We install and maintain chemical lines in wet benches for chip factories. We need a reducing union tee that joins two large PFA tubes in line to one smaller PFA tube at 90 degrees.

1. Volume: 20,000 tees a year.
2. Tubes: inch PFA tube to ASTM D6867. The line is 3/4 x 0.062 in (19.05 mm outside, 15.9 mm inside); the branch is 1/2 x 0.062 in (12.70 mm outside, 9.55 mm inside).
3. Our fitters heat the tube ends and widen them on mandrels they already own (Flaretek pattern): 20 mm and 13.5 mm in diameter, with a 45 degree cone. The widened end reaches at most 13 mm back from the mandrel's tip and measures up to 23.5 and 17.0 mm outside. Its wall on the cone is 1.4 and 1.3 mm. The tee must take these ends.
4. Liquids: ultrapure water, and hydrofluoric, sulfuric and nitric acid, from -10 to 150 C.
5. Pressure: 600 kPa at 24 C, 400 kPa at 90 C and 150 kPa at 150 C.
6. Cleanliness: wetted surfaces to SEMI F57. No step over 0.1 mm a side between the bores of tube and fitting, at nominal tube size.
7. Room, with tubes fitted: 125 mm along the line, 52 mm from the line's axis to the end of the branch fitting, and 45 mm across.
8. The tee hangs on its tubes: 170 g at most.
9. Fitters make and open each joint by hand, without tools, with no more than 3 N m. They can retighten once after the first hot run.
10. The maker is a cleanroom fluoropolymer moulder with lathes. Its presses take no solid wall over about 5.6 mm, narrow ridges apart.

**Design reasoning**

**What the acids and the tubes demand**

Hot acid, ultrapure water and 150 C point to the tube's own material, PFA, unfilled and unpigmented. Polypropylene is too soft at 150 C. PTFE resists the liquids but does not flow in a moulding press. With PFA throughout, tube and fitting also expand alike.

I set the rating at the 600 kPa asked for up to 24 C, falling to 524 kPa at 93 C and 186 kPa at 150 C. Pressure tries to push each tube off. On the run's sealing circle, about 18.6 mm across, that is 0.6 x π/4 x 18.6² = 163 N. On the branch's, about 12.2 mm across, it is 70 N. The joint must hold this load and still press the seal together.

**Holding a widened tube**

| Choice | Option, sized for the 3/4 in port | Result |
|---|---|---|
| Joint | Widened tube pushed on a nose, no nut | Only the cuff's grip resists the 163 N, and it relaxes when hot. Loses |
| | O-ring in the nose | A 1.3 mm groove in the 2 mm wall leaves 0.7 mm: 0.6 x 8 / 0.7 = 6.9 MPa of hoop stress, plus a pocket and another material. Loses |
| | Flare clamped between the nose's cone and a nut | The tube wall is the seal. Chosen |
| Nut | Male nut in a socket | With 4 mm walls the socket is about 36.6 mm across, which fits, but a 4.3 mm wide pocket round the nose holds wash water. Loses |
| | Female nut over a male thread | The nose is open to inspection and washing. Chosen |
| Body | Milled from a block | 107 x 59 x 29 mm is about 390 g of PFA for a body of about 70 g. Loses at 20,000 a year |
| | Moulded, seals turned | Chosen |

The nut's hole is 0.3 mm larger than the tube, so the flare cannot pass it. End load goes from flare to nut shoulder, then through the nut's wall and thread into the body.

**The cuff sets the thread, and the thread sets the leg**

The nut must pass over the cuff. A 1 in thread with 12 turns to the inch leaves 23.4 mm inside the nut, less than the 23.5 mm cuff. The next UNF size, 1 1/8-12, leaves 26.5 mm, or 1.5 mm a side. On the branch, 3/4-16 would leave only 0.3 mm a side round the 17.0 mm cuff; 13/16-16 UN leaves 1.1 mm.

Each nose is 15 mm long, so a 13 mm cuff stops 2 mm short of the thread. Behind the nose come the thread, a 1.2 mm collar and the neck. The run's tips are then 53.5 mm from the centre and the branch's 44.5 mm.

With tubes clamped, 5.2 full turns are engaged on the run and just under 4 on the branch. The nuts can still advance 2.0 and 1.8 mm before they meet the bare cones, which is the reserve for retightening. Run home without tubes, the run nuts' mouths still stand 6.9 mm beyond the branch nut's side.

The lead angles are under 1.5 degrees. Even at a friction of 0.1 the friction angle is 5.7 degrees, so the nuts need no lock.

**Noses, bores and clamping load**

The noses copy the mandrels: 20 and 13.5 mm, with 45 degree cones. The bores are 16.0 and 9.6 mm, within 0.05 mm a side of the tubes. Each cone starts 0.2 mm outside the bore's edge.

Away from the crossing of the bores, pressure loads the run's nose hardest, with a 2 mm wall round the larger bore. Its hoop stress is 0.6 x (10² + 8²) / (10² - 8²) = 2.7 MPa, against a yield of about 14 MPa when cold. At 93 C and 524 kPa it is still 2.4 MPa, which must be checked against the resin's creep strength at that heat.

Clamping load is torque divided by (pitch/2π + μ x thread radius/cos 30 + μ x shoulder radius/sin 45). On the run at 1.58 N m and μ = 0.2, that is 1580 / (0.34 + 3.14 + 2.93) = 246 N. At 2.4 N m and μ = 0.1 it is 710 N. The branch, at 1.24 to 1.6 N m, gets 270 to 670 N.

At these highest loads the engaged threads carry under 3 MPa in shear. The torque limits protect the noses, not the threads.

For a hand's grip, each nut has 12 low ribs. At 38.5 mm across, 2.4 N m takes 62 N on each side. The branch nut is 31 mm across.

**Moulding thick PFA with accurate seals**

One point of uncertainty in shrinkage changes a 20 mm nose by 0.2 mm, four times its ±0.05 mm tolerance. So the moulds give the form and the lathe gives every face that meets a tube.

| Piece | Count | Material | Process | What it asks of the shape |
|---|---|---|---|---|
| Tee body | 1 | PFA | Injection moulded; noses and bores turned | Mould halves part in the plane of the three axes and form the threads; noses lie in unsplit cups, so no seam crosses a seal |
| Run nut | 2 | PFA | Injection moulded; gate cut out and inside turned | Ribs drafted 0.75 degree; a plain core, as the thread is turned |
| Branch nut | 1 | PFA | As the run nut | The same |

The body's wall under the run thread's roots is 4.9 mm, which leaves room for turning stock within the press's 5.6 mm. A direct 5 mm sprue, about as thick as that wall, packs it. It stands opposite the branch, away from the seals, in a boss 1.8 mm high. Left solid, the boss would make the wall 5.8 mm, so a ring-shaped well cores it out round the sprue. The well goes 0.4 mm deeper than the boss is high. Without that, the foot of the sprue would be (4.3² + 2.5²) / 4.3 = 5.8 mm thick as moulded, over the press's limit.

Nothing is bought in.

**From cleanroom to bench**

1. Inspect, wash and dry the pieces.
2. Screw the two run nuts, then the branch nut, onto the body, dry and finger-light.
3. Pressure-test samples from each lot with flared tubes; bag the rest.
4. On site, take the nuts off and slide them onto the tubes. Flare the ends, push them over the noses and tighten. Prove the joints with water at 600 kPa before acid enters, and again after retightening.

**Check against the brief**

The tee is not to be released without its fitting instructions, whose terms stand under overtightening below.

| Need | Verdict |
|---|---|
| 20,000 a year | Moulding suits the number, but capacity isn't shown: press and lathe cycles for 20,000 bodies and 60,000 nuts must be timed |
| Tubes and widened ends | Met on the sizes given; measure a set of mandrels before release |
| Liquids, -10 to 150 C | Material suits; joints to be tested hot and cold |
| Pressures | Rating, 600 kPa up to 24 C, equals the first and is above the other two; to be tested |
| SEMI F57 | To be tested |
| Step of 0.1 mm a side at most | Met, with nothing to spare: 0.05 mm, or 0.075 mm at the bore's upper limit, or 0.1 mm if the cone is also 0.025 mm off the bore's axis, as its tolerance allows |
| 125 mm along the line | Met: 112.8 mm |
| 52 mm to the branch's end | Met: 47.2 mm |
| 45 mm across | Met: 38.5 mm |
| 170 g | Met: 150 g |
| By hand, 3 N m at most | Torques are 2.4 and 1.6 N m at most; sealing, and how closely practised hands keep to the torques, to be tested. Opening takes less than tightening at equal friction, but threads may stick after hot runs, so it is to be tested too |
| Wall of 5.6 mm at most | Met under the body's thread roots: 4.9 mm finished, about 5.2 mm as moulded. The nuts' barrels are under 4.2 mm between the ribs when finished. Not yet shown at the foot of the sprue: with 0.3 mm of turning stock the well leaves 3.9 mm under it as moulded, which makes the foot (3.9² + 2.5²) / 3.9 = 5.5 mm, but more than about 0.45 mm of stock would take it over the limit. The moulder must settle the stock, core taper included; packing to be tested |

Weak spots, which stay open until the measures given are shown to work:

- **Least torque on the run.** At μ = 0.2, 600 kPa takes 163 of the 246 N off the seal. That leaves 83 x 1.41 / 99 mm² = 1.2 MPa on it, twice the liquid's pressure. At 758 kPa only about 0.6 MPa would be left, less than the liquid's, and the cuff's grip would have to help. As a leak here is acid, the rating up to 24 C is the 600 kPa asked for and no more. Fitters should aim near 2.0 N m, midway between the limits, as a hand strays both ways.
- **Overtightening.** A strong hand can yield a nose. Even within the torque limits, I estimate that the tips may take a small set at low friction; to be tested. If that set makes joints leak, the greatest torques must come down, as mandrel and bore fix the nose's wall. A yielded nose can leak acid, so the fitting instructions have fitters learn the torques on a gauge beforehand, and prove each joint with water at 600 kPa before acid enters and again after retightening.
- **Creep.** Only the plastic's elasticity keeps the load, hence the retightening after the first hot run. What remains later isn't known: on the run at 1.58 N m, a fall from 246 to about 205 N already brings the seal down to the liquid's 600 kPa. The loss must be measured on hot joints, and the least torque raised to cover it.
- **A fine crevice.** The clamped band starts 0.7 to 0.8 mm outside the bore's edge. The line must be flushed to clean it.
- **Moulded body threads.** PFA shrinks by some 3 to 5% in the mould. Two points more than the moulds allow for would cut the run's thread overlap from 1.02 to about 0.7 mm a side, so the resin's shrinkage must be measured before the steel is cut.
- **The crossing of the bores.** Stress concentrates there; burst tests must prove it.

design.py (build123d, millimetres) builds the pieces and their assembly, and ends with product, the parts list, where each made piece names the folder of its shop programs. Its other words: bodies: what moves as one, the first standing still; joints: a tree, each at 0 in the pose drawn; stops: copies that meet at the end of a range; order: each copy with the way it comes from, and how far; show: about six seconds of the product at work; stands: false if it is held, hung or bolted down; comes_out: pulls right out; yearly: how many are made in a year; spec: the ratings, loads, sizes and flows of such a product; lead: screwed in along its way; tolerances: datums, sizes and fits that matter, by piece.

FILE: design.py
"""PFA flare reducing union tee: two 3/4 in tubes in line, one 1/2 in tube at 90 degrees."""
from math import ceil, radians, sin, tan
from types import SimpleNamespace

from build123d import *


# The two sizes of port. Sizes that end in _at run from where the axes cross.
RUN = SimpleNamespace(
    tube=19.05,  # 3/4 x 0.062 in PFA tube to ASTM D6867
    flare_wall=1.4,  # the tube's wall on the cone, thinned by flaring
    bore=16,  # flush with the tube's bore
    neck=24,
    collar=25.7,
    collar_at=19,
    thread=1.125 * IN,  # 1 1/8-12 UNF; its last turn runs out on the collar
    pitch=IN / 12,
    nose=20,  # the size of the 3/4 in flaring mandrel (Flaretek pattern), and so of the cuff's bore
    nose_at=38.5,
    tip_at=53.5,
    nut=38.5,
    nut_length=32,
    nut_thread=17,
    rib_width=4,
    rib_height=1.9,
    torque=(1.58, 2.4),  # N m: the least that seals, and the most that the nose is to take
)
BRANCH = SimpleNamespace(
    tube=12.7,  # 1/2 x 0.062 in PFA tube to ASTM D6867
    flare_wall=1.3,  # the tube's wall on the cone, thinned by flaring
    bore=9.6,  # flush with the tube's bore
    neck=16.5,
    collar=18.5,
    collar_at=15,
    thread=13 / 16 * IN,  # 13/16-16 UN
    pitch=IN / 16,
    nose=13.5,  # the size of the 1/2 in flaring mandrel (Flaretek pattern), and so of the cuff's bore
    nose_at=29.5,
    tip_at=44.5,
    nut=31,
    nut_length=26.5,
    nut_thread=12,
    rib_width=3.6,
    rib_height=1.8,
    torque=(1.24, 1.6),
)
CONE = 45  # nose tip and nut shoulder, from the axis, as on the mandrel

# Threads: right-hand, of unified form
THREAD_FLANK = 30
THREAD_FLAT = 1 / 8  # in pitches, at the roots and at the body's crest
NUT_CREST = 1 / 4  # in pitches
THREAD_PLAY = 0.25  # on the diameter, in the nut
PAST_ROOT = 0.2  # the lead-in chamfers end beyond the roots

# Body
COLLAR_LENGTH = 1.2
TIP_LAND = 0.2  # the seal begins at the bore's edge
NOSE_ROUND = 0.3  # leads the cuff on
NOSE_ROOT = 0.8
NECK_FILLET = 1.5
BOSS_D = 9
BOSS_HEIGHT = 1.8
BOSS_EDGE = 0.6
WELL_D = 7  # cores the boss out round the sprue
WELL_SINK = 0.4  # below the neck's surface, to thin the foot of the sprue
SPRUE_D = 5  # about as thick as the wall under the threads, which it packs
SPRUE_STUB = 2.7  # what is left when it is clipped off
WELL_DRAFT = 2
STEP_ROOT = 0.4

# Nuts
NUT_DRAFT = 0.75
RIBS = 12
RIB_ROUND = 1
RIB_ROOT = 0.5
END_ROUND = 0.5
END_WALL = 3.8
END_ROOT = 0.8
SHOULDER = 1.4  # length of the clamping cone
SHOULDER_EDGE = 0.2  # keeps the hole's edge from nicking the tube
HOLE_PLAY = 0.3  # over the tube
DISH_WIDTH = 2.7  # the end face falls toward the tube hole
DISH_DEPTH = 1

AXIS_HEIGHT = RUN.nut / 2
TO_LEFT, TO_RIGHT, TO_FRONT = (0, -90, 0), (0, 90, 0), (90, 0, 180 / RIBS)  # turn z onto each leg


def slope(angle):
    return tan(radians(angle))


def hole_radius(port):
    return (port.tube + HOLE_PLAY) / 2


def thread_depth(port, flat=THREAD_FLAT):
    """From the major diameter down to this flat."""
    return (1 - THREAD_FLAT - flat) / 2 * port.pitch / slope(THREAD_FLANK)


def lead_in(port):
    return thread_depth(port) + PAST_ROOT


def nut_bore_radius(port):
    """The crests of the nut's thread, and the room round the cuff behind them."""
    return (port.thread + THREAD_PLAY) / 2 - thread_depth(port, NUT_CREST)


def thread_at(port):
    """The crest of the thread's last turn, whose flank rises from the collar."""
    return port.collar_at + COLLAR_LENGTH + (port.thread - port.collar) / 2 * slope(THREAD_FLANK)


def cone_at(port, radius):
    """Where the nose's cone has this radius."""
    return port.tip_at - (radius - port.bore / 2 - TIP_LAND) / slope(CONE)


def mouth_at(port):
    """Where a nut's mouth stands with no tube in it: its shoulder lies on the bare cone."""
    return cone_at(port, hole_radius(port)) + END_WALL - SHOULDER - port.nut_length


def nut_turns(port):
    """Where each turn of a nut's groove begins, from the mouth: on the crests of the body's thread."""
    first = (port.collar_at + port.pitch / 2 - mouth_at(port)) % port.pitch - port.pitch
    return [first + turn * port.pitch for turn in range(ceil((port.nut_thread - first) / port.pitch))]


def port_section(port):
    """Half the outline of one leg, along x."""
    nose_end, root = (cone_at(port, port.nose / 2), port.nose / 2), (port.nose_at, port.nose / 2)
    thread_step, collar_step = (port.collar_at + COLLAR_LENGTH, port.collar / 2), (port.collar_at, port.neck / 2)
    with BuildSketch() as section:
        Polygon((0, 0), (port.tip_at, 0),
                (port.tip_at, port.bore / 2 + TIP_LAND), nose_end, root,  # sealing cone and nose
                (port.nose_at, port.thread / 2 - lead_in(port)),  # lead-in
                (port.nose_at - lead_in(port), port.thread / 2), (thread_at(port), port.thread / 2),  # thread
                thread_step, (port.collar_at, port.collar / 2),  # collar
                collar_step, (0, port.neck / 2),  # neck
                align=None)
        fillet(section.vertices().sort_by_distance(nose_end)[0], NOSE_ROUND)
        fillet(section.vertices().sort_by_distance(root)[0], NOSE_ROOT)
        fillet(section.vertices().sort_by_distance(collar_step)[0], STEP_ROOT)
    return section.sketch


def thread_groove(port, radius, opens):
    """One turn about z, with its floor on this radius; it opens outward (1) or inward (-1)."""
    height, narrow = thread_depth(port) + 0.1, THREAD_FLAT * port.pitch / 2
    top, wide = radius + opens * height, narrow + height * slope(THREAD_FLANK)
    with BuildPart() as groove:
        with BuildLine():
            Helix(port.pitch, port.pitch, radius)
        with BuildSketch(Plane.XZ):
            Polygon((radius, narrow), (top, wide), (top, -wide), (radius, -narrow), align=None)
        sweep(is_frenet=True)
    return groove.part


def make_tee_body():
    with BuildPart() as body:
        # Run
        with BuildSketch():
            add(port_section(RUN))
            mirror(about=Plane.YZ)
        revolve(axis=Axis.X)
        # Branch, blended into the run
        with BuildSketch(Plane.XY.rotated((0, 0, -90))):
            add(port_section(BRANCH))
        revolve(axis=Axis.Y)
        fillet(body.edges(Select.NEW).filter_by(GeomType.BSPLINE), NECK_FILLET)
        # Gate boss
        with BuildSketch(Plane.ZX):
            Circle(BOSS_D / 2)
        extrude(amount=RUN.neck / 2 + BOSS_HEIGHT)
        fillet(body.edges(Select.NEW).filter_by(GeomType.BSPLINE), STEP_ROOT)
        fillet(body.faces().filter_by(Axis.Y).sort_by(Axis.Y)[-1].edges(), BOSS_EDGE)
        well_floor = Plane.ZX.offset(RUN.neck / 2 - WELL_SINK)
        with BuildSketch(well_floor):
            Circle(WELL_D / 2)
        extrude(amount=BOSS_HEIGHT + WELL_SINK, taper=-WELL_DRAFT, mode=Mode.SUBTRACT)
        with BuildSketch(well_floor):
            Circle(SPRUE_D / 2)
        extrude(amount=SPRUE_STUB, taper=WELL_DRAFT)
        # Threads
        for port, facing in ((RUN, TO_LEFT), (RUN, TO_RIGHT), (BRANCH, TO_FRONT)):
            groove = thread_groove(port, port.thread / 2 - thread_depth(port), 1)
            for turn in range(ceil((port.nose_at - port.collar_at) / port.pitch)):
                add(Rot(*facing) * Pos(0, 0, port.collar_at + turn * port.pitch) * groove, mode=Mode.SUBTRACT)
        # Bores
        with BuildSketch(Plane.YZ):
            Circle(RUN.bore / 2)
        extrude(amount=RUN.tip_at, both=True, mode=Mode.SUBTRACT)
        with BuildSketch(Plane.XZ):
            Circle(BRANCH.bore / 2)
        extrude(amount=BRANCH.tip_at, mode=Mode.SUBTRACT)
    return body.part


def flare_nut(port):
    """A nut along z, its mouth on z = 0."""
    length, hole, bore = port.nut_length, hole_radius(port), nut_bore_radius(port)
    floor = length - END_WALL
    corner, hole_edge = (bore, floor), (hole, floor + SHOULDER)
    barrel = port.nut / 2 - port.rib_height
    with BuildPart() as nut:
        # Barrel with grip ribs
        with BuildSketch() as grip:
            Circle(barrel)
            with PolarLocations(barrel, RIBS):
                Rectangle(3 * port.rib_height, port.rib_width)
            Circle(port.nut / 2, mode=Mode.INTERSECT)
            fillet(grip.vertices().group_by(SortBy.DISTANCE, tol_digits=2)[-1], RIB_ROUND)
            fillet(grip.vertices().group_by(SortBy.DISTANCE, tol_digits=2)[0], RIB_ROOT)
        extrude(amount=length)
        draft(nut.faces() - nut.faces().filter_by(Axis.Z), Plane.XY, NUT_DRAFT)
        fillet(nut.faces().sort_by(Axis.Z)[-1].edges(), END_ROUND)
        # Inside
        with BuildSketch(Plane.XZ) as inside:
            Polygon((0, 0), (bore + lead_in(port), 0), (bore, lead_in(port)), corner,  # lead-in and bore
                    (hole + SHOULDER * slope(CONE), floor), hole_edge,  # shoulder that clamps the flare
                    (hole, length - DISH_DEPTH), (hole + DISH_WIDTH, length), (0, length),  # tube hole and dish
                    align=None)
            fillet(inside.vertices().sort_by_distance(corner)[0], END_ROOT)
            fillet(inside.vertices().sort_by_distance(hole_edge)[0], SHOULDER_EDGE)
        revolve(axis=Axis.Z, mode=Mode.SUBTRACT)
        # Thread
        groove = thread_groove(port, (port.thread + THREAD_PLAY) / 2, -1)
        for start in nut_turns(port):
            add(Pos(0, 0, start) * groove, mode=Mode.SUBTRACT)
    return nut.part


def make_run_nut():
    return flare_nut(RUN)


def make_branch_nut():
    return flare_nut(BRANCH)


if __name__ == "__main__":
    run_nut = make_run_nut()
    assembly = Compound(children=[
        Location((0, 0, AXIS_HEIGHT)) * make_tee_body(),  # Tee body-1
        Location((-mouth_at(RUN), 0, AXIS_HEIGHT), TO_LEFT) * run_nut,  # Run nut-1
        Location((mouth_at(RUN), 0, AXIS_HEIGHT), TO_RIGHT) * run_nut,  # Run nut-2
        Location((0, -mouth_at(BRANCH), AXIS_HEIGHT), TO_FRONT) * make_branch_nut(),  # Branch nut-1
    ])

CENTRE = Vector(0, 0, AXIS_HEIGHT)
LEFT, RIGHT, FRONT = Vector(-1, 0, 0), Vector(1, 0, 0), Vector(0, -1, 0)
LEGS = [SimpleNamespace(joint="left nut", nut="Run nut-1", port=RUN, way=LEFT),
        SimpleNamespace(joint="right nut", nut="Run nut-2", port=RUN, way=RIGHT),
        SimpleNamespace(joint="branch nut", nut="Branch nut-1", port=BRANCH, way=FRONT)]
RATING = {24: 6.0, 93: 5.24, 121: 2.41, 150: 1.86, 175: 1.38}  # up to so many deg C: working pressure in bar
BAR = RATING[24]
SEAT = {"position": 0.05, "ra": 0.4}  # the cones that clamp a flare: true to the bore turned with them, and within 1 degree
FIT = {"size": [-0.05, 0.05], "ra": 0.4}  # the round faces that meet a tube or are wetted


def clamped(leg):
    """A nut meets its tube's flare so many degrees before the bare cone."""
    return round(360 * leg.port.flare_wall / sin(radians(CONE)) / leg.port.pitch)


def unscrewed(leg):
    """Degrees after which a nut leaves its thread."""
    return round(360 * (leg.port.nose_at - mouth_at(leg.port)) / leg.port.pitch)


def leg_features(leg):
    """The sealing cone, the nose under the cuff and the wetted bore of one leg."""
    port = leg.port
    seat, behind = (port.bore + port.nose) / 4, (port.nose_at + port.tip_at) / 2
    return [{"at": leg.way * cone_at(port, seat) + Vector(0, 0, seat), **SEAT},
            *({"at": leg.way * behind + Vector(0, 0, d / 2), **FIT} for d in (port.nose, port.bore))]


def nut_features(port):
    """The clamping shoulder and the tube hole."""
    hole, floor = hole_radius(port), port.nut_length - END_WALL
    return [{"at": [hole + SHOULDER / 2 * slope(CONE), 0, floor + SHOULDER / 2], **SEAT},
            {"at": [hole, 0, floor + END_WALL / 2], **FIT}]


product = {
    "name": "PFA flare reducing union tee, 3/4 x 1/2 in tube",
    "yearly": 20000,
    "pieces": {
        "Tee body": {"folder": "tee_body", "material": "PFA", "finish": "#c9d4e0 plastic"},
        "Run nut": {"folder": "run_nut", "material": "PFA", "finish": "#e4e6e8 plastic"},
        "Branch nut": {"folder": "branch_nut", "material": "PFA", "finish": "#e4e6e8 plastic"},
    },
    "bodies": {"tee": ["Tee body-1"], **{leg.joint: [leg.nut] for leg in LEGS}},
    # Thread friction keeps each nut as it is set: the lead angles are under 1.5 degrees.
    "joints": [{"name": leg.joint, "type": "screw", "on": "tee", "moves": leg.joint,
                "at": CENTRE + leg.way * mouth_at(leg.port), "axis": leg.way, "pitch": leg.port.pitch,
                "range": [0, unscrewed(leg)], "comes_out": True} for leg in LEGS],
    # These are the stops as sold. In service the user's flared tube, not drawn, stops each nut and is the seal
    "stops": [{"joint": leg.joint, "at": 0, "between": [leg.nut, "Tee body-1"]} for leg in LEGS],
    "order": [{"put": ["Tee body-1"]},
              *({"put": [leg.nut], "from": leg.way, "travel": leg.port.nut_length, "lead": leg.port.pitch, "at": CENTRE}
                for leg in LEGS)],
    "show": [{"move": {leg.joint: unscrewed(leg) for leg in LEGS}, "seconds": 2.5},
             *({"move": {leg.joint: clamped(leg)}, "seconds": 1.3} for leg in LEGS)],
    "stands": False,  # it lies loose as sold and hangs on its tubes in service
    "tolerances": {
        "Tee body": {"features": [feature for leg in LEGS for feature in leg_features(leg)]},
        "Run nut": {"features": nut_features(RUN)},
        "Branch nut": {"features": nut_features(BRANCH)},
    },
    "spec": {
        "mates": [["Tee body-1", f"flare for tube {leg.port.tube}", CENTRE + leg.way * leg.port.tip_at, leg.way] for leg in LEGS],
        "wetted": ["Tee body-1"],
        "meets": ["ultrapure water", "HF", "H2SO4", "HNO3"],
        "bar": BAR,  # up to 24 C
        "bar_at_c": [{"c": c, "bar": bar} for c, bar in RATING.items()],
        "range_c": [-18, 175],
        "celsius": [-18, 175],
        "nut_newton_metres": {leg.nut: dict(zip(("least", "most"), leg.port.torque)) for leg in LEGS},
        "grams": 150,
        "flows": [{"of": "water", "bar": BAR, "in": CENTRE + LEFT * (RUN.tip_at - 1),
                   "out": CENTRE + leg.way * (leg.port.tip_at - 1), "bore": leg.port.bore} for leg in LEGS[1:]],
        # The greatest torques; they act through the flared tubes
        "loads": [{"in": "Tee body-1", "bar": BAR},
                  *({"joint": leg.joint, "newton_metres": max(leg.port.torque)} for leg in LEGS)],
    },
}
